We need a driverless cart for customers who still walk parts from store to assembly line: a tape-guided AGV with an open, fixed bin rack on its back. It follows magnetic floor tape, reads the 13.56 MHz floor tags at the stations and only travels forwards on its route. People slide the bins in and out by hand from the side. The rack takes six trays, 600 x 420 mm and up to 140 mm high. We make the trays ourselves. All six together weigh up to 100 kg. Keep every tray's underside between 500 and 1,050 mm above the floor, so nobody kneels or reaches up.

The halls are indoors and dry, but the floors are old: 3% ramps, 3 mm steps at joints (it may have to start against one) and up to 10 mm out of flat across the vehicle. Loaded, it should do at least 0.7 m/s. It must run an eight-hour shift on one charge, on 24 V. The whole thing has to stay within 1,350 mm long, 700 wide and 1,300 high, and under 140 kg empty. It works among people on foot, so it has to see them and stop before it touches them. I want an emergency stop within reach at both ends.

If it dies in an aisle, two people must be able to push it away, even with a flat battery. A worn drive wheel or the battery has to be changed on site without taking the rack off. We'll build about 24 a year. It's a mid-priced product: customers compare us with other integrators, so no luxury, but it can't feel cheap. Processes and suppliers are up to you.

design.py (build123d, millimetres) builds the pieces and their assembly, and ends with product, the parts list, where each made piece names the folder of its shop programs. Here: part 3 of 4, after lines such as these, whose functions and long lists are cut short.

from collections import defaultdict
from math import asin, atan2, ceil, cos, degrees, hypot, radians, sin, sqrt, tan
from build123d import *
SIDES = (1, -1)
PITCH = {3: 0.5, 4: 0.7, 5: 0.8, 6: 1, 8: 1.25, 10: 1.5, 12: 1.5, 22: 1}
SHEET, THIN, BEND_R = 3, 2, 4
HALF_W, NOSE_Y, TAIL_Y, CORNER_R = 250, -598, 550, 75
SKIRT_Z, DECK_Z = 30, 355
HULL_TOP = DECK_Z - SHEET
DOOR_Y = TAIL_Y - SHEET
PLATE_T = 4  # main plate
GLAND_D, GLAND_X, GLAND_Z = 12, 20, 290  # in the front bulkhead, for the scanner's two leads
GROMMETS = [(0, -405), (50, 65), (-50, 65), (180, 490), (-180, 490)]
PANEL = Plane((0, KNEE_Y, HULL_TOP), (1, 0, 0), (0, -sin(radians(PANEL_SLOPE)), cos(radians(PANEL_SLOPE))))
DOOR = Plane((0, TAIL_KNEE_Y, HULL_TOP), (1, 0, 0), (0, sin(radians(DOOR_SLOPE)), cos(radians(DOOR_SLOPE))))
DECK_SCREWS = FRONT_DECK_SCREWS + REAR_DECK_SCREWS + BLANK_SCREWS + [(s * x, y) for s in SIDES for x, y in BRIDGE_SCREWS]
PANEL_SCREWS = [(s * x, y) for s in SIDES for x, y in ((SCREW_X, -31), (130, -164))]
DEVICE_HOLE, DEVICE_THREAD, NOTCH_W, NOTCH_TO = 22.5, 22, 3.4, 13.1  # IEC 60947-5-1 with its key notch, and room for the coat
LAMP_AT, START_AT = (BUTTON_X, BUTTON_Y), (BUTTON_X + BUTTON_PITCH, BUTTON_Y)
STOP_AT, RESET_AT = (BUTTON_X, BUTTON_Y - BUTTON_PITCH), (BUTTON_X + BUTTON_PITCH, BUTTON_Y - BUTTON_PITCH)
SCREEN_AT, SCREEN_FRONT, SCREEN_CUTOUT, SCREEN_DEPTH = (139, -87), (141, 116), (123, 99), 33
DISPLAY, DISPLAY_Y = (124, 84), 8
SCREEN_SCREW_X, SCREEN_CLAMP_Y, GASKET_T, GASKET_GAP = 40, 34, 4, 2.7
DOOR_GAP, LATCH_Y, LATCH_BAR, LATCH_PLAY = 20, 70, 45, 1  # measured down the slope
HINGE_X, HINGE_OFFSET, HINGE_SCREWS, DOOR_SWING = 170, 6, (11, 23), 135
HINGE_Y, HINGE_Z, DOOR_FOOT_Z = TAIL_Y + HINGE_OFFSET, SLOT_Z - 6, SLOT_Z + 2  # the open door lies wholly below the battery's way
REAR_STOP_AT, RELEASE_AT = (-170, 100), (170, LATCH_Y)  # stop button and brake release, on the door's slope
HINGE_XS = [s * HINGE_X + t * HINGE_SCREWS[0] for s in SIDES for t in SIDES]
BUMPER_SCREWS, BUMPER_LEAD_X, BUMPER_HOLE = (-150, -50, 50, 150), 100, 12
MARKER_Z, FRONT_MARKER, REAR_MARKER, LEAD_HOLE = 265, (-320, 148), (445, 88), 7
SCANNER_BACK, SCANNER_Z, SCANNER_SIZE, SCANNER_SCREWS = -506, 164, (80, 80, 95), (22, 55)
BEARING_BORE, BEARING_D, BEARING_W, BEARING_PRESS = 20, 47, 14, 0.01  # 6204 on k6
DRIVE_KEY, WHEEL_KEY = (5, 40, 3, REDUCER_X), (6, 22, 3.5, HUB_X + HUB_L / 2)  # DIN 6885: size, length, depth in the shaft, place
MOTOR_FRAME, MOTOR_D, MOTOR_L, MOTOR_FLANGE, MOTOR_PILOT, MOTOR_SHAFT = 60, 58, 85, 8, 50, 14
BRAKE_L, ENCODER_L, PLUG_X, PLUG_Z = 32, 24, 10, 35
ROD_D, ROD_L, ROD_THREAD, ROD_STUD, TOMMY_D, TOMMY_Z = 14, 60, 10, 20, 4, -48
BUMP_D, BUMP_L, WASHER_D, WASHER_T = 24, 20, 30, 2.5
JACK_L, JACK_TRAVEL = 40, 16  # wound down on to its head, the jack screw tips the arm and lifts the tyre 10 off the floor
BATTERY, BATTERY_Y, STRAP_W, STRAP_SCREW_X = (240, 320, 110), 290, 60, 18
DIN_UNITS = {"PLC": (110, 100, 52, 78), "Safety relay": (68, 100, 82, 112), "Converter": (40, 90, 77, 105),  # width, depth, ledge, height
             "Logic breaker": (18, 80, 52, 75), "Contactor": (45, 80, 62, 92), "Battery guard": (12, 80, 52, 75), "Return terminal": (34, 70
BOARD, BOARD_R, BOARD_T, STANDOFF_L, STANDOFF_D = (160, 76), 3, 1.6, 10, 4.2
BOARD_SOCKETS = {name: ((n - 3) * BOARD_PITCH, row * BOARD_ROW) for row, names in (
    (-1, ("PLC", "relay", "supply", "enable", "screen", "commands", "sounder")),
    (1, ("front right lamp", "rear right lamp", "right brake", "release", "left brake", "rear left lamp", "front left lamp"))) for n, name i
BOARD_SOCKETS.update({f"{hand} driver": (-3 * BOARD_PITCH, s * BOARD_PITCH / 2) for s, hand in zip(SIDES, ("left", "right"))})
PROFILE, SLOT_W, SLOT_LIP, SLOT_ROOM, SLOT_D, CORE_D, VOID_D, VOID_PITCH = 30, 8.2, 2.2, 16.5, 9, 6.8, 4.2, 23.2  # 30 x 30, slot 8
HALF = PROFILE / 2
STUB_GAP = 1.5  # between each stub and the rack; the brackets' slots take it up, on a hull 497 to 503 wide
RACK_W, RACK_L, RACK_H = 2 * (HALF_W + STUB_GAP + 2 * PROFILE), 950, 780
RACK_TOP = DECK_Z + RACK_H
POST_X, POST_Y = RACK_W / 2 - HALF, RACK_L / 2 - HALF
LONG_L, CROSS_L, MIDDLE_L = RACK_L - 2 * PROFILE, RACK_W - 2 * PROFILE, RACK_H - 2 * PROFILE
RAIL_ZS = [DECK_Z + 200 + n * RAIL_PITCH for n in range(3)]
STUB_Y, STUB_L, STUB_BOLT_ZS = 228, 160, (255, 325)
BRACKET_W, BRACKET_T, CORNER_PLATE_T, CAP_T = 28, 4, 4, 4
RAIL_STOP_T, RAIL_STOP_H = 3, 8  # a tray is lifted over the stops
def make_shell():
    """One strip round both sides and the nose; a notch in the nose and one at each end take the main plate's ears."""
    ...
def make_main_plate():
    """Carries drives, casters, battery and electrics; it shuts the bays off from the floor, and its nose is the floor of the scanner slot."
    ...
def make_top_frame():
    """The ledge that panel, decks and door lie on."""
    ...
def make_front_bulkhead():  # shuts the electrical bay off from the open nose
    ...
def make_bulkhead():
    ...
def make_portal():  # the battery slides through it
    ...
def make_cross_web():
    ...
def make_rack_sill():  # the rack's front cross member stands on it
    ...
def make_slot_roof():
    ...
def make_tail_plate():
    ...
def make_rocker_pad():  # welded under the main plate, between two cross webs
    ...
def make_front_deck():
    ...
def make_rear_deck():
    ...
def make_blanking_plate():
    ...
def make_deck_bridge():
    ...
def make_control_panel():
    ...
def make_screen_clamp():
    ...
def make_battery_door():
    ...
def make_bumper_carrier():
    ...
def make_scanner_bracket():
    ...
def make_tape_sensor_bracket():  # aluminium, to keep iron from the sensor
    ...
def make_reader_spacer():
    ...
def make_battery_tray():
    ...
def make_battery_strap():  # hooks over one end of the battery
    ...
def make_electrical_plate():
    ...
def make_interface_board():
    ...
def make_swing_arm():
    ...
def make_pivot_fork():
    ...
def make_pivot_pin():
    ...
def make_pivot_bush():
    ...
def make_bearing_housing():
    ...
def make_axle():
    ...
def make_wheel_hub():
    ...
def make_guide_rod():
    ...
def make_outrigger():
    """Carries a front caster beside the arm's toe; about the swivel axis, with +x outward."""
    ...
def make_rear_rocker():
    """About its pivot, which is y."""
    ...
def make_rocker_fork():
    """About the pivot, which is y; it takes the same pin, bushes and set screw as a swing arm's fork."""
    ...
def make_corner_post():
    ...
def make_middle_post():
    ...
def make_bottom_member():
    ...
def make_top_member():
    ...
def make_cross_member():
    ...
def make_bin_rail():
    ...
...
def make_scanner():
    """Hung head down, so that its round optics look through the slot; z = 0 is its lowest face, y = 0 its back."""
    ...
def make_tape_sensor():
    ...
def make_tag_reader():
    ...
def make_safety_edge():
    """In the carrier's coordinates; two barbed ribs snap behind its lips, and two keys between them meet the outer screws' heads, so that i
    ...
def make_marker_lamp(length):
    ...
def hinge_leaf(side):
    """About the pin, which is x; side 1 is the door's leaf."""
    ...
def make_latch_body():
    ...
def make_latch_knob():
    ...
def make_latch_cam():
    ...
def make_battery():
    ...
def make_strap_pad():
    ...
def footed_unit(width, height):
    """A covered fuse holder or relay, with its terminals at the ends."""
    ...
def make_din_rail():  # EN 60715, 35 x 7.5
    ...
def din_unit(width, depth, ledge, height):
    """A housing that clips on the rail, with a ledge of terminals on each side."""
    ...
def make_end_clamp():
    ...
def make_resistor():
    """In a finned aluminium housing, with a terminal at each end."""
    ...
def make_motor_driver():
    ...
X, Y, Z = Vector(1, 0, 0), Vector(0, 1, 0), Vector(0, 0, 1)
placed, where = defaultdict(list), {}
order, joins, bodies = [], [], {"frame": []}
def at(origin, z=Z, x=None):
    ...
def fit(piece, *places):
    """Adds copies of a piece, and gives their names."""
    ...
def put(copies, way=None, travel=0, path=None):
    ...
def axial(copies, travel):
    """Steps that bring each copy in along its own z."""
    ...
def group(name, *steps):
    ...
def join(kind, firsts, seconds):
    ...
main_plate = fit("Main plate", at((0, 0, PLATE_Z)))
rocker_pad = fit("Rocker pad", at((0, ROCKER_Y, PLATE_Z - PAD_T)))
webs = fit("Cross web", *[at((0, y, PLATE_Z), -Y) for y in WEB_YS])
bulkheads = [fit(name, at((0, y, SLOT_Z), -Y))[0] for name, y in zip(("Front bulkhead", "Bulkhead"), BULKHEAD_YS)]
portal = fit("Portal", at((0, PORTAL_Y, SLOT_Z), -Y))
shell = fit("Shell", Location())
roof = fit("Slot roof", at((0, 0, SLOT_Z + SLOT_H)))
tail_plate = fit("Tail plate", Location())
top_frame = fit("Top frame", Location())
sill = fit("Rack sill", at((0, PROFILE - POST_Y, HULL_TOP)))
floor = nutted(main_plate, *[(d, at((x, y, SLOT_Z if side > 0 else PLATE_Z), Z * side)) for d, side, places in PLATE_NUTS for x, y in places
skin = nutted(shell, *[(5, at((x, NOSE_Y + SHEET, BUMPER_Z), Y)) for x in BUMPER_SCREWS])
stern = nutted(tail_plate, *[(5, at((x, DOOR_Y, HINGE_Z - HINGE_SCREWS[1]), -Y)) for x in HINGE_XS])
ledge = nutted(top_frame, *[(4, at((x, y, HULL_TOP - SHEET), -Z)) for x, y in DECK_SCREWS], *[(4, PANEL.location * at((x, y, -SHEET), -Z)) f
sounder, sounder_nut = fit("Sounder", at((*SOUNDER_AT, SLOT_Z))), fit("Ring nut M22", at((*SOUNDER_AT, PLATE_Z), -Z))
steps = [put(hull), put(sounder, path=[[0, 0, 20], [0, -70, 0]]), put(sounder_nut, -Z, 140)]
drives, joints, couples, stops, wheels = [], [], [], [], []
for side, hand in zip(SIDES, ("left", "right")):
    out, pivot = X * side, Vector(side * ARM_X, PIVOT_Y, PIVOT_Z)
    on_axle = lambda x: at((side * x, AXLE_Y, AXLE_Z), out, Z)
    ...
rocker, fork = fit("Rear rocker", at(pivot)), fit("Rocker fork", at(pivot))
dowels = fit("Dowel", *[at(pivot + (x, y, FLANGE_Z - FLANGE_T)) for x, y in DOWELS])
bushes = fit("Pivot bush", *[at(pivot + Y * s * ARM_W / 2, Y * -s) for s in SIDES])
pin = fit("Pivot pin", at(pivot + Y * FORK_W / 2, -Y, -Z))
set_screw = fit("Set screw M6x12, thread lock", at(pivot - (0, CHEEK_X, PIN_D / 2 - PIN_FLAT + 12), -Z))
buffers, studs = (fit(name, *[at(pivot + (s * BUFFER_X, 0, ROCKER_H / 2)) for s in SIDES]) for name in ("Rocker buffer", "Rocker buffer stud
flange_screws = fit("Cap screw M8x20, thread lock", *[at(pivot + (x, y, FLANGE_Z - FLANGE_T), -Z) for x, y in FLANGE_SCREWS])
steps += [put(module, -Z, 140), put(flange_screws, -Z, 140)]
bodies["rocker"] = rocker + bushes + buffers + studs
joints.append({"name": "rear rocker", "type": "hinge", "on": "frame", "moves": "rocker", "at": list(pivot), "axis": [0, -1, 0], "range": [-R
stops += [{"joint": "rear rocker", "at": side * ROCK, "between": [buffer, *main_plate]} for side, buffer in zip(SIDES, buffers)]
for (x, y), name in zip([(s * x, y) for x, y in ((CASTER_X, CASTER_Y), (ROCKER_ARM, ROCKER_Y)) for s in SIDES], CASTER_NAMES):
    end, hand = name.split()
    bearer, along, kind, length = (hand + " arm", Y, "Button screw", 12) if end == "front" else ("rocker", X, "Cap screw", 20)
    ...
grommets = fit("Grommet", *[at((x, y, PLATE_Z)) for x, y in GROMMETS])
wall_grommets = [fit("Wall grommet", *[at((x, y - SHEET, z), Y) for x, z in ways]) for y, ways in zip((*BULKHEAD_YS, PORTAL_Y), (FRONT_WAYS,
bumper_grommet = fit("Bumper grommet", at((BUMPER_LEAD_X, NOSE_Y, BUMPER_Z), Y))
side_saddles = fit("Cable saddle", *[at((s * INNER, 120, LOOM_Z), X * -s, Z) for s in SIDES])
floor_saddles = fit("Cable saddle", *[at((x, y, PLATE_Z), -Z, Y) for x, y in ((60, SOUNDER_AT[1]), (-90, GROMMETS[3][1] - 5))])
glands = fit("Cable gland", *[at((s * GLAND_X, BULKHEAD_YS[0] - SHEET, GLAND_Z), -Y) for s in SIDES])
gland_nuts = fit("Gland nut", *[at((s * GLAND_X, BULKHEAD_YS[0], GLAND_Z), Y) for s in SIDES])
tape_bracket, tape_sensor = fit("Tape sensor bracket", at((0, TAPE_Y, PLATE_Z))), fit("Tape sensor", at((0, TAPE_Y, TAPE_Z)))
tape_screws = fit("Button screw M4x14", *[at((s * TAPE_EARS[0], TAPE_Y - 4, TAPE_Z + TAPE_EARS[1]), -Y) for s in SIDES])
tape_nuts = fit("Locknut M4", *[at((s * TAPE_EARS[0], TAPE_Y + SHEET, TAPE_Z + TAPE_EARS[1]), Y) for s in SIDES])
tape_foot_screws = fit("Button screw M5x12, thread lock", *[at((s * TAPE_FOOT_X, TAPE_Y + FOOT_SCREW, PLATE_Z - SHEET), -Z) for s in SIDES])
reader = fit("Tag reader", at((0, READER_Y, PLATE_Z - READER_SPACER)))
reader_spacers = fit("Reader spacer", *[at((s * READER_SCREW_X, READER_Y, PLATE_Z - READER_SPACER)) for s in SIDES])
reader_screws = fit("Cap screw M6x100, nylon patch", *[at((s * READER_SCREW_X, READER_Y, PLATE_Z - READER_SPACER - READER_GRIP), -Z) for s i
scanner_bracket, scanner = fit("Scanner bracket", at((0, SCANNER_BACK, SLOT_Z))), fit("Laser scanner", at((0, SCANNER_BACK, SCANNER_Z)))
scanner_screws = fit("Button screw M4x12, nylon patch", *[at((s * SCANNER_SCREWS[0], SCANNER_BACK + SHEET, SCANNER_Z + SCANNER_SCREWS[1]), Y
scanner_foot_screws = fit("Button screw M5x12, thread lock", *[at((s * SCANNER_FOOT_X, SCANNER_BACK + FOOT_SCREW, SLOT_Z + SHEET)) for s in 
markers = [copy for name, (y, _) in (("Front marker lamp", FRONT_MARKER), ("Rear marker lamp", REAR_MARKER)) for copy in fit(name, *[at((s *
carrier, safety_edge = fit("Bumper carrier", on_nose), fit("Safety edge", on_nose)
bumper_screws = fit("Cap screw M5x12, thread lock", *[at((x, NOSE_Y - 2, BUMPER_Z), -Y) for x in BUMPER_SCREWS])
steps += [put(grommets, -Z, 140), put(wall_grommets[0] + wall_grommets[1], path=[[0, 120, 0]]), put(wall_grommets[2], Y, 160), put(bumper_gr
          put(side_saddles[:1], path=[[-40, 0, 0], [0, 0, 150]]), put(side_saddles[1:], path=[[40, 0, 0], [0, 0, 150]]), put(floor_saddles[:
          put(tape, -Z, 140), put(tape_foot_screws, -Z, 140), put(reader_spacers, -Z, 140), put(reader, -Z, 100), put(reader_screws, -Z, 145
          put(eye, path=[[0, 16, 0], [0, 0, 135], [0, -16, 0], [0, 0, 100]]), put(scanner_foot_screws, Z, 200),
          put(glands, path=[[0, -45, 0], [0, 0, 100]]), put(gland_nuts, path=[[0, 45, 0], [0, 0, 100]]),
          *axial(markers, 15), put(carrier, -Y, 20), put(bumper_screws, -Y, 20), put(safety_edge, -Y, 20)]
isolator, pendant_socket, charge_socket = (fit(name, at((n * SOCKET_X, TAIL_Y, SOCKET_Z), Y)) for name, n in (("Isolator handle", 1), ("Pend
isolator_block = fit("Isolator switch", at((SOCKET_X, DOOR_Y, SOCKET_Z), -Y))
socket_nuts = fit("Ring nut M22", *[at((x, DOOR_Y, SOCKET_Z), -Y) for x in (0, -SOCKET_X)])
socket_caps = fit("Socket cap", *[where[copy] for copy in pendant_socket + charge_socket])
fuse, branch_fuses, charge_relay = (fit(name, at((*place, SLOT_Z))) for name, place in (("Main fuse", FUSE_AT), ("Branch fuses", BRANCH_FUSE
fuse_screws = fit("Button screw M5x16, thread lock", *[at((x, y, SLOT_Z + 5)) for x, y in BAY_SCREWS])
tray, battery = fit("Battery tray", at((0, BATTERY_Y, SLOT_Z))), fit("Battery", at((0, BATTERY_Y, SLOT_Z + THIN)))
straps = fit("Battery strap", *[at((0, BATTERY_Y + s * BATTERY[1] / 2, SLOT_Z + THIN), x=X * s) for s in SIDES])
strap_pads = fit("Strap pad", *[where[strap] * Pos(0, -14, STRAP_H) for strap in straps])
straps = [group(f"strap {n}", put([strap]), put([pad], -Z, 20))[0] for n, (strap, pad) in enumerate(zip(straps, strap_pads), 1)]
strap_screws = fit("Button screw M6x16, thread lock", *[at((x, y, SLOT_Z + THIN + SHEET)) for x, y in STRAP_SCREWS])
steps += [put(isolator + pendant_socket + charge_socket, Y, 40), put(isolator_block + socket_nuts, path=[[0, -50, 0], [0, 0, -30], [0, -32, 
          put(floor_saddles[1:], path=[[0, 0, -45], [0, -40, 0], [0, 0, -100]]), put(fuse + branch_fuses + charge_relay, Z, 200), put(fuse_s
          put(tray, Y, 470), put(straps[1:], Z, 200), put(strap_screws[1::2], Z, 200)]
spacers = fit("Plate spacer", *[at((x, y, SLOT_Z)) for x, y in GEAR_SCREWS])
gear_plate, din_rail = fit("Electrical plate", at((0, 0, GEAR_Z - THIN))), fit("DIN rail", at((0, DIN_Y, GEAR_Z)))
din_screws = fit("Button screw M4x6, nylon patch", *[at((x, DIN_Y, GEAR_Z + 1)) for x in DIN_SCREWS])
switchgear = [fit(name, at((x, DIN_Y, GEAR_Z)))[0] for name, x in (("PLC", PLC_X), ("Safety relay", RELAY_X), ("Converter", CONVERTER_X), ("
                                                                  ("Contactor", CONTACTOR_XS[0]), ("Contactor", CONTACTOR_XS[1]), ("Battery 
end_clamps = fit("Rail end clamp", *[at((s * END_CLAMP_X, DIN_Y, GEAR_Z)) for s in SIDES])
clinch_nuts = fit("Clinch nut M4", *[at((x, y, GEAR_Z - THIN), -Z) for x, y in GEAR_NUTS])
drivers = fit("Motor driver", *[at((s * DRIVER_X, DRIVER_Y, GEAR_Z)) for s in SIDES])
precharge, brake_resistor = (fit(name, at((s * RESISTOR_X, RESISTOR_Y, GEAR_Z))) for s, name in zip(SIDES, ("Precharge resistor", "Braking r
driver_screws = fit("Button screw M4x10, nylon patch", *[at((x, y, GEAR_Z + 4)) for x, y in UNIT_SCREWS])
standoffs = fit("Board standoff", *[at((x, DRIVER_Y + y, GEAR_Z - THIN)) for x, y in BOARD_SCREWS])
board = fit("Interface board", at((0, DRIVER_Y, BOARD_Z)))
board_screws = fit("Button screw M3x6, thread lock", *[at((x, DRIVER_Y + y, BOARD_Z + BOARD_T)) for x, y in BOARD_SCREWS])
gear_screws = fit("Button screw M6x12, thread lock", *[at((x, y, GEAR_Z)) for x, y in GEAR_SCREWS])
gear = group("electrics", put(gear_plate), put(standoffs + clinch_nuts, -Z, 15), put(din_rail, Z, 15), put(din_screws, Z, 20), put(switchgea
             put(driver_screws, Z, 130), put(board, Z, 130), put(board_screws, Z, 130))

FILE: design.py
steps += [put(spacers, Z, 210), put(gear, Z, 190), put(gear_screws, Z, 190)]

# Battery and its door; the plug goes in when all else is wired
on_latch = DOOR.location * Pos(0, LATCH_Y, SHEET)
door = fit("Battery door", Location())
fixed_leaves, door_leaves = (fit(name, *[at((s * HINGE_X, HINGE_Y, HINGE_Z)) for s in SIDES]) for name in ("Hinge fixed leaf", "Hinge door leaf"))
hinge_screws = fit("Button screw M5x16, thread lock", *[at((x, HINGE_Y, HINGE_Z - HINGE_SCREWS[1]), Y) for x in HINGE_XS])
door_screws = fit("Button screw M5x16, thread lock", *[at((x, HINGE_Y, HINGE_Z + HINGE_SCREWS[1]), Y) for x in HINGE_XS])
door_nuts = fit("Locknut M5", *[at((x, DOOR_Y, HINGE_Z + HINGE_SCREWS[1]), -Y) for x in HINGE_XS])
latch, knob, cam = (fit(name, on_latch) for name in ("Latch body", "Latch knob", "Latch cam"))
latch_nut, cam_screw = fit("Ring nut M22", on_latch * at((0, 0, -SHEET), -Z)), fit("Button screw M5x10, thread lock", on_latch * at((0, 0, -15.1), -Z))
on_rear_stop = DOOR.location * Pos(*REAR_STOP_AT)
rear_stop = [fit(name, on_rear_stop * Pos(Z=SHEET))[0] for name in ("Emergency stop collar", "Emergency stop button")]
rear_stop_block = fit("Stop contact block", on_rear_stop * Rot(X=180))
on_release = DOOR.location * Pos(*RELEASE_AT)
release = fit("Brake release guard", on_release * Pos(Z=SHEET)) + fit("Brake release button", on_release * Pos(Z=SHEET + 6))
release_block = fit("Brake release switch", on_release * Rot(X=180))
flap = group("door", put(door), put(fixed_leaves + door_leaves, Y, 20), put(door_screws, Y, 25), put(door_nuts, -Y, 130), put(latch + knob + rear_stop + release, DOOR.z_dir, 30),
             put(latch_nut + rear_stop_block + release_block, -DOOR.z_dir, 150), put(cam, -DOOR.z_dir, 150), put(cam_screw, -DOOR.z_dir, 150))
steps += [put(battery, Y, 440), put(straps[:1], Y, 140), put(strap_screws[::2], Z, 200), put(flap, path=[[0, 3.1, -2], list(DOOR.y_dir * 11), [0, 140, 0]]), put(hinge_screws, Y, 20)]
bodies["door"], bodies["latch"] = door + door_leaves + door_screws + door_nuts + latch + latch_nut + rear_stop + rear_stop_block + release + release_block, knob + cam + cam_screw
joints += [{"name": "battery door", "type": "hinge", "on": "frame", "moves": "door", "at": [0, HINGE_Y, HINGE_Z], "axis": [-1, 0, 0], "range": [0, DOOR_SWING], "after": {"door latch": 90}, "holds_by": [fixed_leaves[0], door_leaves[0]]},
           {"name": "door latch", "type": "hinge", "on": "door", "moves": "latch", "at": list(on_latch.position), "axis": list(DOOR.z_dir), "range": [0, 90], "holds_by": latch + knob}]
stops += [{"joint": "battery door", "at": DOOR_SWING, "between": [fixed_leaves[0], door_leaves[0]]}, {"joint": "door latch", "at": 90, "between": latch + knob}]

# Rack: every length of profile is loaded with its T-nuts, set by a gauge, before it goes in; one that is missed rolls in from the side
members, t_nuts = {}, defaultdict(list)


def lay(piece, length, *places):
    names = fit(piece, *places)
    members.update({name: length for name in names})
    return names


def t_nut(point, out, d=6):
    """Puts a T-nut into the slot behind that point."""
    for name, length in members.items():
        local = Plane(where[name]).to_local_coords(Vector(point) - out * HALF)
        if hypot(local.X, local.Y) < 1e-6 and 0 < local.Z < length:
            t_nuts[name] += fit(f"T-nut M{d}", at(point, out, Plane(where[name]).z_dir))


def loaded(names):
    return [group(name.lower(), put([name]), put(t_nuts[name], Plane(where[name]).z_dir, members[name]))[0] if t_nuts[name] else name for name in names]


def brackets(opening, *corners, gap=0):
    """The steps that fit a bracket with two screws and T-nuts at each (corner, way of one leg, way of the other), all from one open side; the first leg bridges the gap."""
    copies, screws = [], defaultdict(list)
    for corner, a, b in corners:
        copies += fit("Corner bracket", at(corner, a.cross(b), a))
        for along, out, reach in ((a, b, HALF + gap), (b, a, HALF)):
            screws[tuple(out), tuple(along)] += fit("Button screw M6x12, thread lock", at(Vector(corner) + along * reach + out * BRACKET_T, out))
            t_nut(Vector(corner) + along * reach, out)
    return [put(copies, opening, 60)] + [put(some, path=[list(Vector(out) * 13), list(Vector(along) * 25), list(opening * 60)]) for (out, along), some in screws.items()]


BOTTOM, UPPER, INSIDE = DECK_Z + HALF, RACK_TOP - HALF, CROSS_L / 2
CORNERS = [(s, t) for t in SIDES for s in SIDES]
RAILS = [(POST_Y - PROFILE, -1), (PROFILE, 1), (-PROFILE, -1), (PROFILE - POST_Y, 1)]  # y, and the way that the rail faces
stubs = lay("Stub", STUB_L, *[at((s * (HALF_W + HALF), t * STUB_Y, DECK_Z + PROFILE - STUB_L)) for s, t in CORNERS])
corner_posts = lay("Corner post", RACK_H, *[at((s * POST_X, t * POST_Y, DECK_Z), Z, X * t) for s, t in CORNERS])
middle_posts = lay("Middle post", MIDDLE_L, *[at((s * POST_X, 0, DECK_Z + PROFILE)) for s in SIDES])
bottom_members = lay("Bottom member", LONG_L, *[at((s * POST_X, -LONG_L / 2, BOTTOM), Y, X) for s in SIDES])
top_members = lay("Top member", LONG_L, *[at((s * POST_X, -LONG_L / 2, UPPER), Y, -X) for s in SIDES])
low_crosses = lay("Cross member", CROSS_L, *[at((-INSIDE, n * (POST_Y - PROFILE), BOTTOM), X) for n in (-1, 0, 1)])
top_crosses = lay("Cross member", CROSS_L, *[at((-INSIDE, n * POST_Y, UPPER), X) for n in (-1, 0, 1)])
rails = lay("Bin rail", RACK_W, *[at((-RACK_W / 2, y, z), X, Z * -way) for y, way in RAILS for z in RAIL_ZS])

end_screws = fit("Cap screw M8x40, thread lock", *[at((s * POST_X, t * (POST_Y + HALF - SLOT_D), BOTTOM), Y * t) for s, t in CORNERS])
foot_screws, head_screws = (fit("Cap screw M8x40, thread lock", *[at((s * POST_X, 0, z + way * (HALF - SLOT_D)), Z * way) for s in SIDES]) for z, way in ((BOTTOM, -1), (UPPER, 1)))
plate_places = [at((s * POST_X, t * POST_Y, RACK_TOP), Z, X * -s if s == t else Y * -t) for s, t in CORNERS]
corner_plates = fit("Corner plate", *plate_places)
plate_screws = fit("Cap screw M8x20, thread lock", *[place * Pos(Z=CORNER_PLATE_T) for place in plate_places])
for place in (place * Pos(x, y) for place in plate_places for x, y in CORNER_SCREWS):
    plate_screws += fit("Cap screw M6x12, thread lock", place * Pos(Z=CORNER_PLATE_T))
    t_nut(place.position, Z)
rail_washers, rail_screws = [], []
for point, out in ((Vector(s * POST_X, y, z), Y * way) for y, way in RAILS for z in RAIL_ZS for s in SIDES):
    rail_washers += fit("Washer M6", at(point + out * (HALF - SLOT_D), out))
    rail_screws += fit("Cap screw M6x30, thread lock", at(point + out * (HALF - SLOT_D + 1.6), out))
    t_nut(point - out * HALF, out)
stub_bolts = []
for point, out in ((Vector(s * HALF_W, t * STUB_Y, z), X * -s) for s, t in CORNERS for z in STUB_BOLT_ZS):
    stub_bolts += fit("Button screw M8x10, thread lock", at(point + out * SHEET, out))
    t_nut(point, out, 8)
low_brackets = brackets(-Z, *[((s * INSIDE, t * y, BOTTOM), X * -s, Y * t) for s, t in CORNERS for y in (HALF, LONG_L / 2)])
top_brackets = brackets(Y, *[((s * INSIDE, n * POST_Y, RACK_TOP - PROFILE), X * -s, -Z) for s in SIDES for n in (-1, 0, 1)])
rail_brackets = brackets(-Y, *[((s * INSIDE, -LONG_L / 2, z), X * -s, -Y) for s in SIDES for z in RAIL_ZS])
stub_brackets = brackets(Z, *[((s * INSIDE, t * STUB_Y + way * HALF, BOTTOM), X * -s, Y * way) for s, t in CORNERS for way in SIDES], gap=STUB_GAP)
rail_stops, stop_screws = (fit(name, *[at((s * (RACK_W / 2 + lift), y, z), X * s, Z) for y, _ in RAILS for z in RAIL_ZS for s in SIDES])
                           for name, lift in (("Rail stop", 0), ("Button screw M8x12, thread lock", RAIL_STOP_T)))
stub_caps = fit("End cap", *[where[stub] * Pos(Z=STUB_L) for stub in stubs])
join("press", stub_caps, stubs)
sills, posts = loaded(bottom_members), loaded(corner_posts)
rack = group("rack", put(sills), put(loaded(low_crosses), Z, 40), put(posts[:2], Y, 40), put(posts[2:], -Y, 40), *axial(end_screws, 50),
             *low_brackets, put(loaded(middle_posts), Z, 780), *axial(foot_screws, 50),
             put(loaded(top_members), Z, 40), *axial(head_screws, 50), put(loaded(top_crosses), Z, 40), put(corner_plates, Z, 10), *axial(plate_screws, 25),
             *top_brackets, put(loaded(rails), -X, 640), *axial(rail_washers, 15), *axial(rail_screws, 40),
             *rail_brackets, *axial(rail_stops, 15), *axial(stop_screws, 20))
steps[1:1] = [put(loaded(stubs), Z, 140), *[put([bolt for bolt in stub_bolts if where[bolt].position.X * s > 0], path=[[-s * 50, 0, 0], [0, 0, 130]]) for s in SIDES]]

on_panel = lambda x, y, z=SHEET: PANEL.location * Pos(x, y, z)
panel = fit("Control panel", PANEL.location)
screen, glass = fit("Touch screen", on_panel(*SCREEN_AT)), fit("Screen glass", on_panel(*SCREEN_AT) * Pos(0, DISPLAY_Y, 6))
gasket = fit("Screen gasket", on_panel(*SCREEN_AT))
clamps = fit("Screen clamp", *[on_panel(*SCREEN_AT) * Pos(0, s * SCREEN_CLAMP_Y, -SCREEN_DEPTH) for s in SIDES])
clamp_screws = fit("Button screw M4x10, nylon patch", *[where[clamp] * at((s * SCREEN_SCREW_X, 0, -THIN), -Z) for clamp in clamps for s in SIDES])
buttons = (fit("Start button bezel", on_panel(*START_AT)) + fit("Start button cap", on_panel(*START_AT, SHEET + 6)) + fit("Reset button bezel", on_panel(*RESET_AT)) + fit("Reset button cap", on_panel(*RESET_AT, SHEET + 6))
           + fit("Pilot lamp", on_panel(*LAMP_AT)) + fit("Emergency stop collar", on_panel(*STOP_AT)) + fit("Emergency stop button", on_panel(*STOP_AT)))
blocks = [fit(name, on_panel(*centre, 0) * Rot(X=180))[0] for name, centre in (("Contact block", START_AT), ("Contact block", RESET_AT), ("Stop contact block", STOP_AT))]
lamp_nut = fit("Ring nut M22", on_panel(*LAMP_AT, 0) * Rot(X=180))
console = group("console", put(panel), put(gasket, PANEL.z_dir, 10), put(screen + glass, PANEL.z_dir, 45), put(clamps, -PANEL.z_dir, 45), put(clamp_screws, -PANEL.z_dir, 15), put(buttons, PANEL.z_dir, 45), put(blocks + lamp_nut, -PANEL.z_dir, 50))
panel_screws = fit("Button screw M4x10, nylon patch", *[on_panel(x, y) for x, y in PANEL_SCREWS])
decks = [fit(name, at((0, 0, HULL_TOP)))[0] for name in ("Front deck", "Rear deck", "Blanking plate")] + fit("Deck bridge", at((0, 0, HULL_TOP)), at((0, 0, DECK_Z), -Z, -X))
deck_screws = fit("Button screw M4x10, nylon patch", *[at((x, y, DECK_Z)) for x, y in DECK_SCREWS])
steps += [put(console, PANEL.z_dir, 150), put(panel_screws, PANEL.z_dir, 100), put(decks, Z, 50), put(deck_screws, Z, 50),
          put(rack, Z, 50), *stub_brackets, put(stub_caps, Z, 15)]


# ---- Harness

RED, BLACK, GREY, ORANGE, GREEN, YELLOW = (f"{colour} rubber" for colour in ("#b3261e", "black", "#8b8e94", "#e0701a", "#2f8a4a", "#dcb91e"))
FRONT, REAR = -1, 1
plc, relay, converter, breaker, first_contactor, second_contactor, guard, return_block = switchgear
start_block, reset_block, stop_block = blocks


def spot(copy, x, y, z):
    return (where[copy] * Pos(x, y, z)).position


def terminal(unit, row, x=0):
    """On the front or rear terminal strip of a rail unit or driver."""
    if unit in drivers:
        return spot(unit, x, row * 30, 38)
    _, depth, ledge, _ = DIN_UNITS[unit.split("-")[0]]
    return spot(unit, x, row * (depth / 2 - 10), ledge + 5)


def socket(name):
    return spot(board[0], *BOARD_SOCKETS[name], BOARD_T)


def cable(d, finish, start, legs, end, body="frame"):
    """Tied along the hull's axes, with round bends. Each leg names an axis and the coordinate that it runs to; without one, the end's."""
    corners, radius = [start], 5 * ceil(0.66 * d)
    for leg in legs.split():
        point, axis = list(corners[-1]), "xyz".index(leg[0])
        point[axis] = float(leg[1:] or tuple(end)[axis])
        corners.append(Vector(point))
    ways = [(b - a).normalized() for a, b in zip(corners, corners[1:])]
    through = [(start, ways[0])]
    for corner, before, after in zip(corners[1:], ways, ways[1:]):
        for angle in map(radians, (0, 45, 90)):
            through.append((corner + (after * (1 - cos(angle)) - before * (1 - sin(angle))) * radius, before * cos(angle) + after * sin(angle)))
    through.append((end, ways[-1]))
    kept = through[:1] + [b for a, b in zip(through, through[1:]) if (b[0] - a[0]).length > 0.01]
    return {"d": d, "finish": finish, "through": [[body, [round(v, 2) for v in point], [round(v, 3) for v in way]] for point, way in kept]}


def arm_cable(d, finish, hand, plug, aside, legs, end):
    """From a plug on the swing arm it hangs in a slack bow, and rises through the grommet."""
    lead = cable(d, finish, Vector(plug.X, GROMMETS[1][1] + aside, plug.Z + 32), legs, end)
    lead["through"].insert(0, [hand + " arm", [round(v, 2) for v in plug], [0, 1, 0]])
    return lead


def door_cable(d, finish, lane, start, door_legs, legs, end):
    """Tied down the inside of the door, it crosses to the hull in a slack bow beside the hinge's pin, clear of the battery's way; the lanes lie side by side."""
    y = DOOR_Y - 12 - 5 * lane
    lead = cable(d, finish, Vector(-200, y, HINGE_Z + 17), legs, end)
    lead["through"][:0] = cable(d, finish, start, door_legs, Vector(-130 - 4 * lane, y - 5, HINGE_Z + 40), "door")["through"]
    return lead


motor_plugs = [spot(f"Motor stator-{n}", -PLUG_X, PLUG_Z, MOTOR_L - 4) for n in (1, 2)]
brake_plugs = [spot(f"Motor brake-{n}", PLUG_X, PLUG_Z, BRAKE_L - 8) for n in (1, 2)]

encoder_plugs = [spot(f"Motor encoder-{n}", 0, 0, ENCODER_L + 6) for n in (1, 2)]

# Traction rail: battery 24 V 40 Ah, 40 A fuse, isolator, two contactors in series, 6 mm2, to two drivers of 15 A (30 A peak; a motor takes 11 A, 22 A at peak).
#   The first contactor closes on 22 ohm across the second (1.2 A), which follows after 0.5 s. The right driver's chopper and 3.3 ohm clamp the rail of both at 31 V.
# Charging: 20 A from an outside charger, 4 mm2: tail socket, charge relay, 25 A branch fuse, main fuse. The relay's coil lies between the socket's pilot contact and its minus,
#   and runs on the charger's own 24 V 1 A auxiliary supply: the socket is dead without the plug, and a pack whose BMS has cut off is reached and woken, isolator on or off.
#   The plug's interlock contact and the relay's mirror contact each hold the stop circuit open. No mains comes aboard, and the hull is not part of the circuit.
# Logic rail: 6 A breaker ahead of the contactors, battery guard, converter 24 V 5 A, interface board (4 A fuse), which feeds PLC, safety relay, screen, drivers' logic, brakes and lamps with 2.6 A in all.
#   The BMS reports its charge over CAN, and at 20% the PLC calls for the charger. At 24 V, with about 8% left, the guard sheds the whole rail until charging has brought the pack to 26 V.
# Motors: one three-phase cable and one encoder cable each, to the driver of their side, which passes encoder and Hall signals on to the safety relay as two channels of speed and direction.
#   The PLC commands both drivers over CAN; they stay on it through every stop.
# Brakes: 0.3 A each from the board, switched by a MOSFET for the PLC and by a contact of the safety relay.
# Brake release, to push the vehicle by hand: isolator, 6 A breaker, third contact of the front stop button, 2 A branch fuse, third contact of the rear stop button, release button, board.
#   The button is guarded and springs back, so letting go, either stop button or the isolator applies the brakes; its break contact holds the stop circuit open meanwhile.
#   It needs neither PLC nor safety relay, and works on what the battery guard has saved. With no battery, two jack screws under the front deck lift the tyres.
# Stop circuit: both stop buttons and the safety edge go to the safety relay, which takes the torque off, drops contactors and brakes and tells the PLC; the yellow button resets it.
#   So does a wheel that runs over 0.85 m/s, or backward travel with no pendant plugged in.
# Scanner: the safety relay selects its protective field by the wheels' speed: 1200 long from the scanner's axis, or 650 at 0.3 m/s and less, and 1000 wide. The warning field of 2200 slows
#   the vehicle to 0.3 m/s through the PLC. In the protective field the motors brake, torque off and brakes follow after 0.4 s, the contactors stay in, and it drives on 2 s after the field is clear.
#   Laden, it stops from 0.785 m/s in 250; in 560 should the motors fail to brake; in 770 if that happens down a 5% grade on brakes worn by a tenth (from 0.3 m/s, in 260).
#   The fields add 90 from axis to bumper, 100 for the scanner's error and 150 for feet at the low skirt: 1110 and 600 are needed. The edge guards what lies below the scan.
# Manual mode: the bought pendant stays at the station, like the charger. Its plug bridges two mode inputs of the safety relay, which then gives torque only while the pendant's
#   three-position enabling switch is held, on two channels, and only up to 0.3 m/s. Its direction keys go to the PLC, and the sounder is on. Field and edge are passed over while both wheels
#   stand or run backward, so the vehicle backs away from a wall, with the operator beside the tail; the stop buttons always act. Unplugged, it waits for the reset button.
# Tape sensor, tag reader, start button, pilot lamp and screen go to the PLC; marker lamps and sounder to the board. There is no fan.
cables = [
    # Traction
    cable(6, RED, spot(battery[0], 90, BATTERY[1] / 2 + 24, 62), "y500 z170 x225 z235 y395 x z y", spot(fuse[0], 0, 31, 19)),
    cable(6, RED, spot(fuse[0], -5, -31, 19), "y145 z245 x225 y480 x175 z x y", spot(isolator_block[0], 10, 0, 42)),
    cable(6, RED, spot(isolator_block[0], -10, 0, 42), "y460 x180 y500 z205 x220 y415 x170 y130 x225 z245 y z295 x z", terminal(first_contactor, REAR, 15)),
    cable(6, RED, terminal(first_contactor, FRONT), "z275 x z", terminal(second_contactor, FRONT)),
    cable(6, RED, terminal(second_contactor, REAR, 15), "z275 y z", terminal(drivers[0], FRONT)),
    cable(6, RED, terminal(second_contactor, REAR), "z285 y x z", terminal(drivers[1], FRONT)),
    cable(6, BLACK, spot(battery[0], 70, BATTERY[1] / 2 + 24, 62), "y510 z170 x165 z210 y140 z250 x220 y-10 x160 z290 x y z", terminal(return_block, REAR, 10)),
    cable(6, BLACK, terminal(return_block, REAR, -10), "z255 y z", terminal(drivers[0], FRONT, 30)),
    cable(6, BLACK, terminal(return_block, REAR), "z255 y-160 x y z", terminal(drivers[1], FRONT, 30)),
    cable(3, RED, terminal(second_contactor, FRONT, -15), "z305 y z", spot(precharge[0], -30, 0, 11)),
    cable(3, RED, spot(precharge[0], 33, 0, 9), "x200 z240 y-220 x y z", terminal(drivers[0], FRONT, 10)),
    cable(3, ORANGE, spot(brake_resistor[0], -33, 0, 9), "x-210 z240 y x z", terminal(drivers[1], FRONT, -38)),
    cable(3, ORANGE, spot(brake_resistor[0], 33, 0, 9), "x-100 z235 y-220 x y z", terminal(drivers[1], FRONT, 10)),
    # Charging
    cable(6, RED, spot(fuse[0], 5, -31, 19), "y88 x y", spot(branch_fuses[0], 0, -31, 19)),
    cable(4.5, RED, spot(branch_fuses[0], 12, 31, 19), "y", spot(charge_relay[0], 12, -31, 19)),
    cable(4.5, RED, spot(charge_relay[0], 12, 31, 34), "y485 z145 x z y", spot(charge_socket[0], 5, 0, -30)),
    cable(4.5, BLACK, spot(charge_socket[0], -5, 0, -30), "y490 z150 x170 z195 x140 y415 x170 y135 z230 x210 y-10 x240 z260 y x z", terminal(return_block, FRONT, 10)),
    cable(3, RED, spot(charge_socket[0], 0, -6, -30), "y496 x z y", spot(charge_relay[0], 17, 31, 44)),  # pilot contact to coil
    cable(3, BLACK, spot(charge_socket[0], -5, -3, -30), "y501 x z y", spot(charge_relay[0], 12, 31, 44)),  # the socket's minus to coil
    # Brake release, in the order of its current
    cable(3, RED, terminal(breaker, FRONT, -5), "z305 y-400 x-218 z250 y z x", spot(stop_block, -15, 10, 26)),
    cable(3, RED, spot(stop_block, -15, -10, 26), "x-228 z245 y90 x z y", spot(branch_fuses[0], -12, -31, 19)),
    door_cable(3, RED, 3, spot(rear_stop_block[0], 15, 8, 26), "x z215 y z", "x-217 y470 z232 y240 z x y", spot(branch_fuses[0], -12, 31, 19)),
    cable(3, RED, spot(rear_stop_block[0], 15, -8, 26), "x-130 z222 y532 x130 y z x", spot(release_block[0], -15, -8, 26), "door"),
    door_cable(4, RED, 0, spot(release_block[0], -15, 0, 26), "x139 z215 y x z", "x-229 y470 z237 y-40 z275 x y z", socket("release")),
    # Motors, brakes and encoders
    arm_cable(7, ORANGE, "left", motor_plugs[0], 0, "z245 y z295 x z", terminal(drivers[0], REAR)),
    arm_cable(4, BLACK, "left", brake_plugs[0], 0, "z245 x-50 y x z", socket("left brake")),
    arm_cable(4.5, GREEN, "left", encoder_plugs[0], 10, "z245 y x z", terminal(drivers[0], REAR, -20)),
    arm_cable(7, ORANGE, "right", motor_plugs[1], 0, "z245 y z295 x z", terminal(drivers[1], REAR)),
    arm_cable(4, BLACK, "right", brake_plugs[1], 0, "z240 y x z", socket("right brake")),
    arm_cable(4.5, GREEN, "right", encoder_plugs[1], 10, "z250 y x z", terminal(drivers[1], REAR, 20)),
    # Logic supply and commands
    cable(3, RED, terminal(first_contactor, REAR), "z280 x z", terminal(breaker, REAR)),
    cable(3, RED, terminal(breaker, FRONT, 5), "z295 y-335 x y z", terminal(guard, REAR)),
    cable(3, RED, terminal(guard, FRONT, -3), "z290 y-390 x y z", terminal(converter, FRONT, 10)),
    cable(3, BLACK, terminal(guard, FRONT, 3), "z270 y-375 x y z", terminal(return_block, FRONT)),
    cable(3, BLACK, terminal(return_block, FRONT, -10), "z280 y-380 x y z", terminal(converter, FRONT, -10)),
    cable(4.5, GREY, terminal(converter, REAR, 12), "z280 y-240 x y z", socket("supply")),
    cable(4, GREY, socket("PLC"), "z260 x y z", terminal(plc, REAR, 40)),
    cable(4, GREY, socket("relay"), "z275 y z305 x z", terminal(relay, REAR, -18)),
    cable(4, GREY, socket("screen"), "z325 x60 y-410 z245 y z x", spot(screen[0], -61, 15, -18)),
    cable(3, GREY, socket("left driver"), "z235 x y z", terminal(drivers[0], FRONT, -38)),
    cable(3, GREY, socket("right driver"), "z235 x y z", terminal(drivers[1], FRONT, 38)),
    cable(4.5, GREY, terminal(plc, REAR, 20), "z265 y-255 x y z", socket("commands")),
    cable(4.5, GREY, terminal(plc, REAR, -20), "z260 y z", terminal(drivers[1], FRONT, -20)),  # CAN
    cable(4.5, GREY, terminal(drivers[1], FRONT, -30), "z245 y-160 x y z", terminal(drivers[0], FRONT, -30)),  # CAN
    cable(4, GREY, spot(battery[0], 80, BATTERY[1] / 2 + 24, 67), "y518 z170 x178 z200 y180 z240 x210 y-40 z315 x y z", terminal(plc, REAR)),  # the BMS, on CAN
    cable(4, GREY, spot(pendant_socket[0], 0, -6, -30), "y481 z152 x-177 z212 x-208 y450 z246 y-170 z290 x y z", terminal(plc, REAR, -28)),  # supply and direction keys
    cable(4.5, GREEN, terminal(plc, FRONT, 40), "z275 y-420 x-45 z245 y z x", spot(screen[0], -61, -15, -18)),  # Ethernet
    # Stop circuit
    cable(4, GREY, terminal(relay, REAR, -30), "z300 x-130 z270 x z", terminal(plc, REAR, 50)),  # the relay's state
    cable(4, YELLOW, terminal(relay, FRONT, -30), "z290 x-225 z235 y z x", spot(stop_block, -15, 0, 26)),
    door_cable(4, YELLOW, 2, spot(rear_stop_block[0], 15, 0, 26), "x z215 y z", "x-221 y470 z249 y-280 z330 x y z", terminal(relay, FRONT, -24)),
    door_cable(3, YELLOW, 1, spot(release_block[0], -15, 8, 26), "x135 z215 y x z", "x-225 y470 z236 y-300 z315 x y z", terminal(relay, FRONT, -18)),
    cable(3, YELLOW, spot(charge_socket[0], 0, 6, -30), "y490 x-183 z218 x-208 y458 z238 y-270 z338 x y z", terminal(relay, FRONT, 18)),  # the plug's interlock
    cable(4, YELLOW, spot(pendant_socket[0], 0, 6, -30), "y476 z140 x-183 z200 x-213 y440 z242 y-260 z330 x y z", terminal(relay, FRONT, 24)),  # mode and enabling switch
    cable(4, GREEN, terminal(drivers[0], FRONT, 20), "z305 x y z", terminal(relay, REAR, 24)),  # left wheel's speed
    cable(4, GREEN, terminal(drivers[1], FRONT, -10), "z305 x y z", terminal(relay, REAR, 18)),  # right wheel's speed
    cable(3, YELLOW, spot(charge_relay[0], -10, 0, 48), "z248 x-215 y-290 z322 x y z", terminal(relay, FRONT, -12)),
    cable(4.5, YELLOW, terminal(relay, FRONT, -6), "z290 y-410 x y z", spot(scanner[0], -GLAND_X, -17, SCANNER_SIZE[2] + 10)),  # protective field and its selection
    cable(4, YELLOW, terminal(relay, FRONT), "z290 y-405 z235 y z x", spot(reset_block, 15, 0, 26)),
    cable(4, YELLOW, terminal(relay, FRONT, 6), "z290 y-400 x5 z125 y-565 z x y", spot(safety_edge[0], 0, 3, BUMPER_LEAD_X)),
    cable(4, YELLOW, terminal(relay, REAR, -12), "z290 y-250 x z250 y z", socket("enable")),
    cable(4, YELLOW, terminal(relay, REAR, -24), "z290 y-235 x z250 y z", terminal(drivers[1], FRONT, 20)),  # safe torque off
    cable(4, YELLOW, terminal(relay, REAR, -6), "z315 y-230 x z250 y z", terminal(drivers[0], FRONT, -20)),  # safe torque off
    cable(4, YELLOW, terminal(relay, REAR), "z300 y-255 z270 x y z", terminal(first_contactor, REAR, -15)),
    cable(4, YELLOW, terminal(relay, REAR, 6), "z290 y-255 x y z", terminal(second_contactor, REAR, -15)),
    # Sensors, buttons and lamps
    cable(4.5, BLACK, terminal(plc, FRONT, 50), "z260 y-412 x z290 y z", spot(scanner[0], GLAND_X, -17, SCANNER_SIZE[2] + 10)),  # warning field
    cable(4.5, BLACK, terminal(plc, FRONT, 20), "z265 y-400 x z125 y z", spot(tape_sensor[0], 0, -15, 41)),
    cable(4.5, BLACK, terminal(plc, FRONT), "z260 y-395 x z145 y z", spot(reader[0], 0, -25, 12)),
    cable(4, GREY, terminal(plc, FRONT, -20), "z275 y-425 x-60 z245 y z x", spot(start_block, 15, 0, 26)),
    cable(4, GREY, terminal(plc, FRONT, -40), "z260 x-220 z230 y z x", spot("Pilot lamp-1", -DEVICE_THREAD / 2, 0, -SHEET - 26)),
    cable(3, BLACK, socket("sounder"), "z275 x40 y-400 x10 z125 y x z", spot(sounder[0], 0, 0, -18)),
    cable(3, BLACK, socket("front left lamp"), "z240 y-165 x225 y z x", spot(markers[0], 0, 0, -SHEET - 3)),
    cable(3, BLACK, socket("front right lamp"), "z240 y-165 x-165 z y x", spot(markers[1], 0, 0, -SHEET - 3)),
    cable(3, BLACK, socket("rear left lamp"), "z240 y-120 x220 y x200 z x", spot(markers[2], 0, 0, -SHEET - 3)),
    cable(3, BLACK, socket("rear right lamp"), "z230 y-10 x-220 y z x", spot(markers[3], 0, 0, -SHEET - 3)),
]

if __name__ == "__main__":
    def copies(piece, shape):
        return [place * shape for place in placed[piece]]

    assembly = Compound(children=[
        *copies("Main plate", make_main_plate()),  # Main plate
        *copies("Rocker pad", make_rocker_pad()),  # Rocker pad
        *copies("Cross web", make_cross_web()),  # Cross web
        *copies("Front bulkhead", make_front_bulkhead()),  # Front bulkhead
        *copies("Bulkhead", make_bulkhead()),  # Bulkhead
        *copies("Portal", make_portal()),  # Portal
        *copies("Shell", make_shell()),  # Shell
        *copies("Slot roof", make_slot_roof()),  # Slot roof
        *copies("Tail plate", make_tail_plate()),  # Tail plate
        *copies("Top frame", make_top_frame()),  # Top frame
        *copies("Rack sill", make_rack_sill()),  # Rack sill
        *copies("Weld nut M4", make_weld_nut(4)),  # Weld nut M4
        *copies("Weld nut M5", make_weld_nut(5)),  # Weld nut M5
        *copies("Weld nut M6", make_weld_nut(6)),  # Weld nut M6
        *copies("Weld nut M8", make_weld_nut(8)),  # Weld nut M8
        *copies("Deck bridge", make_deck_bridge()),  # Deck bridge
        *copies("Swing arm", make_swing_arm()),  # Swing arm
        *copies("Pivot fork", make_pivot_fork()),  # Pivot fork
        *copies("Pivot bush", make_pivot_bush()),  # Pivot bush
        *copies("Pivot pin", make_pivot_pin()),  # Pivot pin
        *copies("Set screw M6x12, thread lock", make_set_screw()),  # Set screw M6x12, thread lock
        *copies("Dowel", make_dowel()),  # Dowel
        *copies("Outrigger", make_outrigger()),  # Outrigger
        *copies("Bearing housing", make_bearing_housing()),  # Bearing housing
        *copies("Axle", make_axle()),  # Axle
        *copies("Bearing inner ring", bearing_ring(BEARING_BORE, 28.6)),  # Bearing inner ring
        *copies("Bearing outer ring", bearing_ring(28.8, BEARING_D)),  # Bearing outer ring
        *copies("Reducer key", make_key(*DRIVE_KEY)),  # Reducer key
        *copies("Wheel key", make_key(*WHEEL_KEY)),  # Wheel key
        *copies("Reducer case", make_reducer_case()),  # Reducer case
        *copies("Reducer output", make_reducer_output()),  # Reducer output
        *copies("Reducer input", make_reducer_input()),  # Reducer input
        *copies("Motor stator", make_motor_stator()),  # Motor stator
        *copies("Motor rotor", make_motor_rotor()),  # Motor rotor
        *copies("Motor brake", make_motor_brake()),  # Motor brake
        *copies("Motor encoder", make_motor_encoder()),  # Motor encoder
        *copies("Cap screw M4x16, thread lock", make_cap_screw(4, 16)),  # Cap screw M4x16, thread lock
        *copies("Cap screw M6x70, thread lock", make_cap_screw(6, 70)),  # Cap screw M6x70, thread lock
        *copies("Wheel hub", make_wheel_hub()),  # Wheel hub
        *copies("Tyre", make_tyre()),  # Tyre
        *copies("Axle washer", ring(8.4, WASHER_D, 4)),  # Axle washer
        *copies("Cap screw M8x20, thread lock", make_cap_screw(8, 20)),  # Cap screw M8x20, thread lock
        *copies("Guide rod", make_guide_rod()),  # Guide rod
        *copies("Locknut M10", make_locknut(10)),  # Locknut M10
        *copies("Bump stop", ring(ROD_D - 0.5, BUMP_D, BUMP_L)),  # Bump stop
        *copies("Jack screw, nylon patch", make_jack_screw()),  # Jack screw, nylon patch
        *copies("Droop washer", ring(10.5, WASHER_D, WASHER_T)),  # Droop washer
        *copies("Rear rocker", make_rear_rocker()),  # Rear rocker
        *copies("Rocker fork", make_rocker_fork()),  # Rocker fork
        *copies("Rocker buffer", make_rocker_buffer()),  # Rocker buffer
        *copies("Rocker buffer stud", make_buffer_stud()),  # Rocker buffer stud
        *copies("Caster plate", make_caster_plate()),  # Caster plate
        *copies("Caster fork", make_caster_fork()),  # Caster fork
        *copies("Caster wheel", make_caster_wheel()),  # Caster wheel
        *copies("Button screw M8x12, thread lock", make_button_screw(8, 12)),  # Button screw M8x12, thread lock
        *copies("Grommet", make_grommet(PLATE_T)),  # Grommet
        *copies("Wall grommet", make_grommet(SHEET)),  # Wall grommet
        *copies("Bumper grommet", make_bumper_grommet()),  # Bumper grommet
        *copies("Cable saddle", make_saddle()),  # Cable saddle
        *copies("Cable gland", make_gland()),  # Cable gland
        *copies("Gland nut", make_ring_nut(GLAND_D, 17)),  # Gland nut
        *copies("Tape sensor bracket", make_tape_sensor_bracket()),  # Tape sensor bracket
        *copies("Tape sensor", make_tape_sensor()),  # Tape sensor
        *copies("Button screw M4x14", make_button_screw(4, 14)),  # Button screw M4x14
        *copies("Button screw M4x12, nylon patch", make_button_screw(4, 12)),  # Button screw M4x12, nylon patch
        *copies("Locknut M4", make_locknut(4)),  # Locknut M4
        *copies("Button screw M5x10, thread lock", make_button_screw(5, 10)),  # Button screw M5x10, thread lock
        *copies("Tag reader", make_tag_reader()),  # Tag reader
        *copies("Reader spacer", make_reader_spacer()),  # Reader spacer
        *copies("Cap screw M6x100, nylon patch", make_cap_screw(6, 100)),  # Cap screw M6x100, nylon patch
        *copies("Scanner bracket", make_scanner_bracket()),  # Scanner bracket
        *copies("Laser scanner", make_scanner()),  # Laser scanner
        *copies("Button screw M4x10, nylon patch", make_button_screw(4, 10)),  # Button screw M4x10, nylon patch
        *copies("Sounder", make_sounder()),  # Sounder
        *copies("Ring nut M22", make_ring_nut()),  # Ring nut M22
        *copies("Front marker lamp", make_marker_lamp(FRONT_MARKER[1])),  # Front marker lamp
        *copies("Rear marker lamp", make_marker_lamp(REAR_MARKER[1])),  # Rear marker lamp
        *copies("Bumper carrier", make_bumper_carrier()),  # Bumper carrier
        *copies("Safety edge", make_safety_edge()),  # Safety edge
        *copies("Cap screw M5x12, thread lock", make_cap_screw(5, 12)),  # Cap screw M5x12, thread lock
        *copies("Isolator handle", make_isolator_handle()),  # Isolator handle
        *copies("Brake release guard", make_release_guard()),  # Brake release guard
        *copies("Brake release button", make_button_cap()),  # Brake release button
        *copies("Brake release switch", make_contact_block()),  # Brake release switch
        *copies("Socket cap", make_socket_cap()),  # Socket cap
        *copies("Charge socket", make_tail_socket()),  # Charge socket
        *copies("Pendant socket", make_tail_socket()),  # Pendant socket
        *copies("Isolator switch", make_contact_block(44, 44)),  # Isolator switch
        *copies("Main fuse", footed_unit(30, 26)),  # Main fuse
        *copies("Branch fuses", footed_unit(44, 32)),  # Branch fuses
        *copies("Charge relay", footed_unit(44, 48)),  # Charge relay
        *copies("Button screw M5x12, thread lock", make_button_screw(5, 12)),  # Button screw M5x12, thread lock
        *copies("Battery tray", make_battery_tray()),  # Battery tray
        *copies("Battery", make_battery()),  # Battery
        *copies("Battery strap", make_battery_strap()),  # Battery strap
        *copies("Strap pad", make_strap_pad()),  # Strap pad
        *copies("Button screw M6x12, thread lock", make_button_screw(6, 12)),  # Button screw M6x12, thread lock
        *copies("Plate spacer", make_spacer()),  # Plate spacer
        *copies("Electrical plate", make_electrical_plate()),  # Electrical plate
        *copies("DIN rail", make_din_rail()),  # DIN rail
        *copies("PLC", din_unit(*DIN_UNITS["PLC"])),  # PLC
        *copies("Safety relay", din_unit(*DIN_UNITS["Safety relay"])),  # Safety relay
        *copies("Converter", din_unit(*DIN_UNITS["Converter"])),  # Converter
        *copies("Logic breaker", din_unit(*DIN_UNITS["Logic breaker"])),  # Logic breaker
        *copies("Contactor", din_unit(*DIN_UNITS["Contactor"])),  # Contactor
        *copies("Battery guard", din_unit(*DIN_UNITS["Battery guard"])),  # Battery guard
        *copies("Return terminal", din_unit(*DIN_UNITS["Return terminal"])),  # Return terminal
        *copies("Rail end clamp", make_end_clamp()),  # Rail end clamp
        *copies("Clinch nut M4", make_clinch_nut()),  # Clinch nut M4
        *copies("Button screw M4x6, nylon patch", make_button_screw(4, 6)),  # Button screw M4x6, nylon patch
        *copies("Button screw M6x16, thread lock", make_button_screw(6, 16)),  # Button screw M6x16, thread lock
        *copies("Motor driver", make_motor_driver()),  # Motor driver
        *copies("Precharge resistor", make_resistor()),  # Precharge resistor
        *copies("Braking resistor", make_resistor()),  # Braking resistor
        *copies("Board standoff", ring(3, STANDOFF_D, STANDOFF_L)),  # Board standoff
        *copies("Interface board", make_interface_board()),  # Interface board
        *copies("Button screw M3x6, thread lock", make_button_screw(3, 6)),  # Button screw M3x6, thread lock
        *copies("Battery door", make_battery_door()),  # Battery door
        *copies("Hinge fixed leaf", hinge_leaf(-1)),  # Hinge fixed leaf
        *copies("Hinge door leaf", hinge_leaf(1)),  # Hinge door leaf
        *copies("Button screw M5x16, thread lock", make_button_screw(5, 16)),  # Button screw M5x16, thread lock
        *copies("Locknut M5", make_locknut(5)),  # Locknut M5
        *copies("Latch body", make_latch_body()),  # Latch body
        *copies("Latch knob", make_latch_knob()),  # Latch knob
        *copies("Latch cam", make_latch_cam()),  # Latch cam
        *copies("Stub", make_stub()),  # Stub
        *copies("Corner post", make_corner_post()),  # Corner post
        *copies("Middle post", make_middle_post()),  # Middle post
        *copies("Bottom member", make_bottom_member()),  # Bottom member
        *copies("Top member", make_top_member()),  # Top member
        *copies("Cross member", make_cross_member()),  # Cross member
        *copies("Bin rail", make_bin_rail()),  # Bin rail
        *copies("Rail stop", make_rail_stop()),  # Rail stop
        *copies("Cap screw M8x40, thread lock", make_cap_screw(8, 40)),  # Cap screw M8x40, thread lock
        *copies("Corner plate", make_corner_plate()),  # Corner plate
        *copies("Cap screw M6x12, thread lock", make_cap_screw(6, 12)),  # Cap screw M6x12, thread lock
        *copies("T-nut M6", make_t_nut(6)),  # T-nut M6
        *copies("Washer M6", ring(6.4, 12, 1.6)),  # Washer M6
        *copies("Cap screw M6x30, thread lock", make_cap_screw(6, 30)),  # Cap screw M6x30, thread lock
        *copies("Button screw M8x10, thread lock", make_button_screw(8, 10)),  # Button screw M8x10, thread lock
        *copies("T-nut M8", make_t_nut(8)),  # T-nut M8
        *copies("Corner bracket", make_corner_bracket()),  # Corner bracket
        *copies("End cap", make_end_cap()),  # End cap
        *copies("Control panel", make_control_panel()),  # Control panel
        *copies("Touch screen", make_screen_housing()),  # Touch screen
        *copies("Screen gasket", make_screen_gasket()),  # Screen gasket
        *copies("Screen glass", make_screen_glass()),  # Screen glass
        *copies("Screen clamp", make_screen_clamp()),  # Screen clamp
        *copies("Start button bezel", make_button_bezel()),  # Start button bezel
        *copies("Start button cap", make_button_cap()),  # Start button cap
        *copies("Reset button bezel", make_button_bezel()),  # Reset button bezel
        *copies("Reset button cap", make_button_cap()),  # Reset button cap
        *copies("Pilot lamp", make_pilot_lamp()),  # Pilot lamp
        *copies("Emergency stop collar", make_stop_collar()),  # Emergency stop collar

        *copies("Emergency stop button", make_stop_head()),  # Emergency stop button
        *copies("Contact block", make_contact_block()),  # Contact block
        *copies("Stop contact block", make_contact_block()),  # Stop contact block
        *copies("Front deck", make_front_deck()),  # Front deck
        *copies("Rear deck", make_rear_deck()),  # Rear deck
        *copies("Blanking plate", make_blanking_plate()),  # Blanking plate
    ])

    def made(folder, material, finish):
        return {"folder": folder, "material": material, "finish": finish}

    def bought(name, finish, material, grams, *threads):
        return {"bought": name, "finish": finish, "material": material, "grams": grams, **({"threads": list(threads)} if threads else {})}

    def thread(d, start, end, male=False):
        return {"male": male, "d": d, "pitch": PITCH[d], "from": list(start), "to": list(end)}

    def barrel(length=22):
        return thread(DEVICE_THREAD, (0, 0, 0), (0, 0, -length), male=True)

    STEEL, SHEET_ALLOY, BAR_ALLOY, RACK_ALLOY, GALVANISED = "mild steel S235", "aluminium 5052-H32", "aluminium 6061-T6", "aluminium 6063-T6", "galvanised steel DX51D"
    WHITE, DARK, ANODISED = "#e4e4e0 paint", "#565961 paint", "aluminium"
    MOTOR = "brushless servo motor 24 V 200 W 3000 rpm 0.64 N m, with 1000 line encoder and spring-applied brake 0.5 N m"
    REDUCER = "right-angle hypoid reducer 30:1, hollow shaft 17, with lip seals"
    CASTER = "swivel plate caster 75 x 30, polyurethane, 120 kg, double ball race"
    HINGE, LATCH = "torque hinge 40 x 65, 2 N m, with 135 degree stop", "quarter-turn latch 22 mm with wing knob and detent"
    SCREEN = "touch screen 4.3 inch with four keys, 24 V 3 W"
    START, RESET, STOP = "push button head 22 mm, green", "push button head 22 mm, yellow", "emergency stop button head 22 mm, mushroom 40, twist to release"
    RELEASE, BUFFER = "guarded push button head 22 mm, black, spring return", "rubber buffer 25 x 15, 55 Shore A, with stud M6 x 12"
    collar = thread(DEVICE_THREAD, (0, 0, 0), (0, 0, 20))

    product = {
        "name": "Tape-guided AGV with aluminium bin rack",
        "yearly": 24,
        "pieces": {
            **{name: made(name.lower().replace(" ", "_"), *look) for names, look in (
                (("Shell", "Main plate", "Top frame", "Front bulkhead", "Bulkhead", "Cross web", "Portal", "Slot roof", "Tail plate", "Rack sill", "Rocker pad"), (STEEL, WHITE)),
                (("Front deck", "Rear deck", "Control panel", "Battery door"), (SHEET_ALLOY, DARK)),
                (("Blanking plate", "Deck bridge"), (SHEET_ALLOY, WHITE)),
                (("Scanner bracket", "Tape sensor bracket", "Corner plate", "Rail stop"), (SHEET_ALLOY, ANODISED)),
                (("Battery tray", "Battery strap", "Electrical plate", "Screen clamp"), (GALVANISED, "zinc steel")),
                (("Swing arm", "Pivot fork", "Wheel hub", "Rear rocker", "Rocker fork"), (BAR_ALLOY, ANODISED)),
                (("Reader spacer",), (BAR_ALLOY, "aluminium")),
                (("Axle",), ("steel C45", "steel")),
                (("Bearing housing",), ("steel C45", "blackened steel")),
                (("Pivot pin",), ("hardened shaft steel", "steel")),
                (("Guide rod",), ("free-cutting steel 11SMnPb30", "zinc steel")),
                (("Pivot bush",), ("phosphor bronze", "bronze")),
                (("Outrigger",), (STEEL, "zinc steel")),
                (("Interface board",), ("FR4", "green plastic")),
                (("Corner post", "Middle post", "Bottom member", "Top member", "Cross member", "Bin rail", "Stub", "Bumper carrier"), (RACK_ALLOY, ANODISED))) for name in names},
            **{name: {"bought": standard + " " + name.split()[2].strip(","), "finish": finish} for name in placed for kind, standard, finish in (
                ("Cap screw", "ISO4762", "zinc steel"), ("Button screw", "ISO7380", "blackened steel"), ("Set screw", "ISO4026", "blackened steel")) if name.startswith(kind)},
            "Jack screw, nylon patch": {"bought": f"ISO4017 M8x{JACK_L}"},
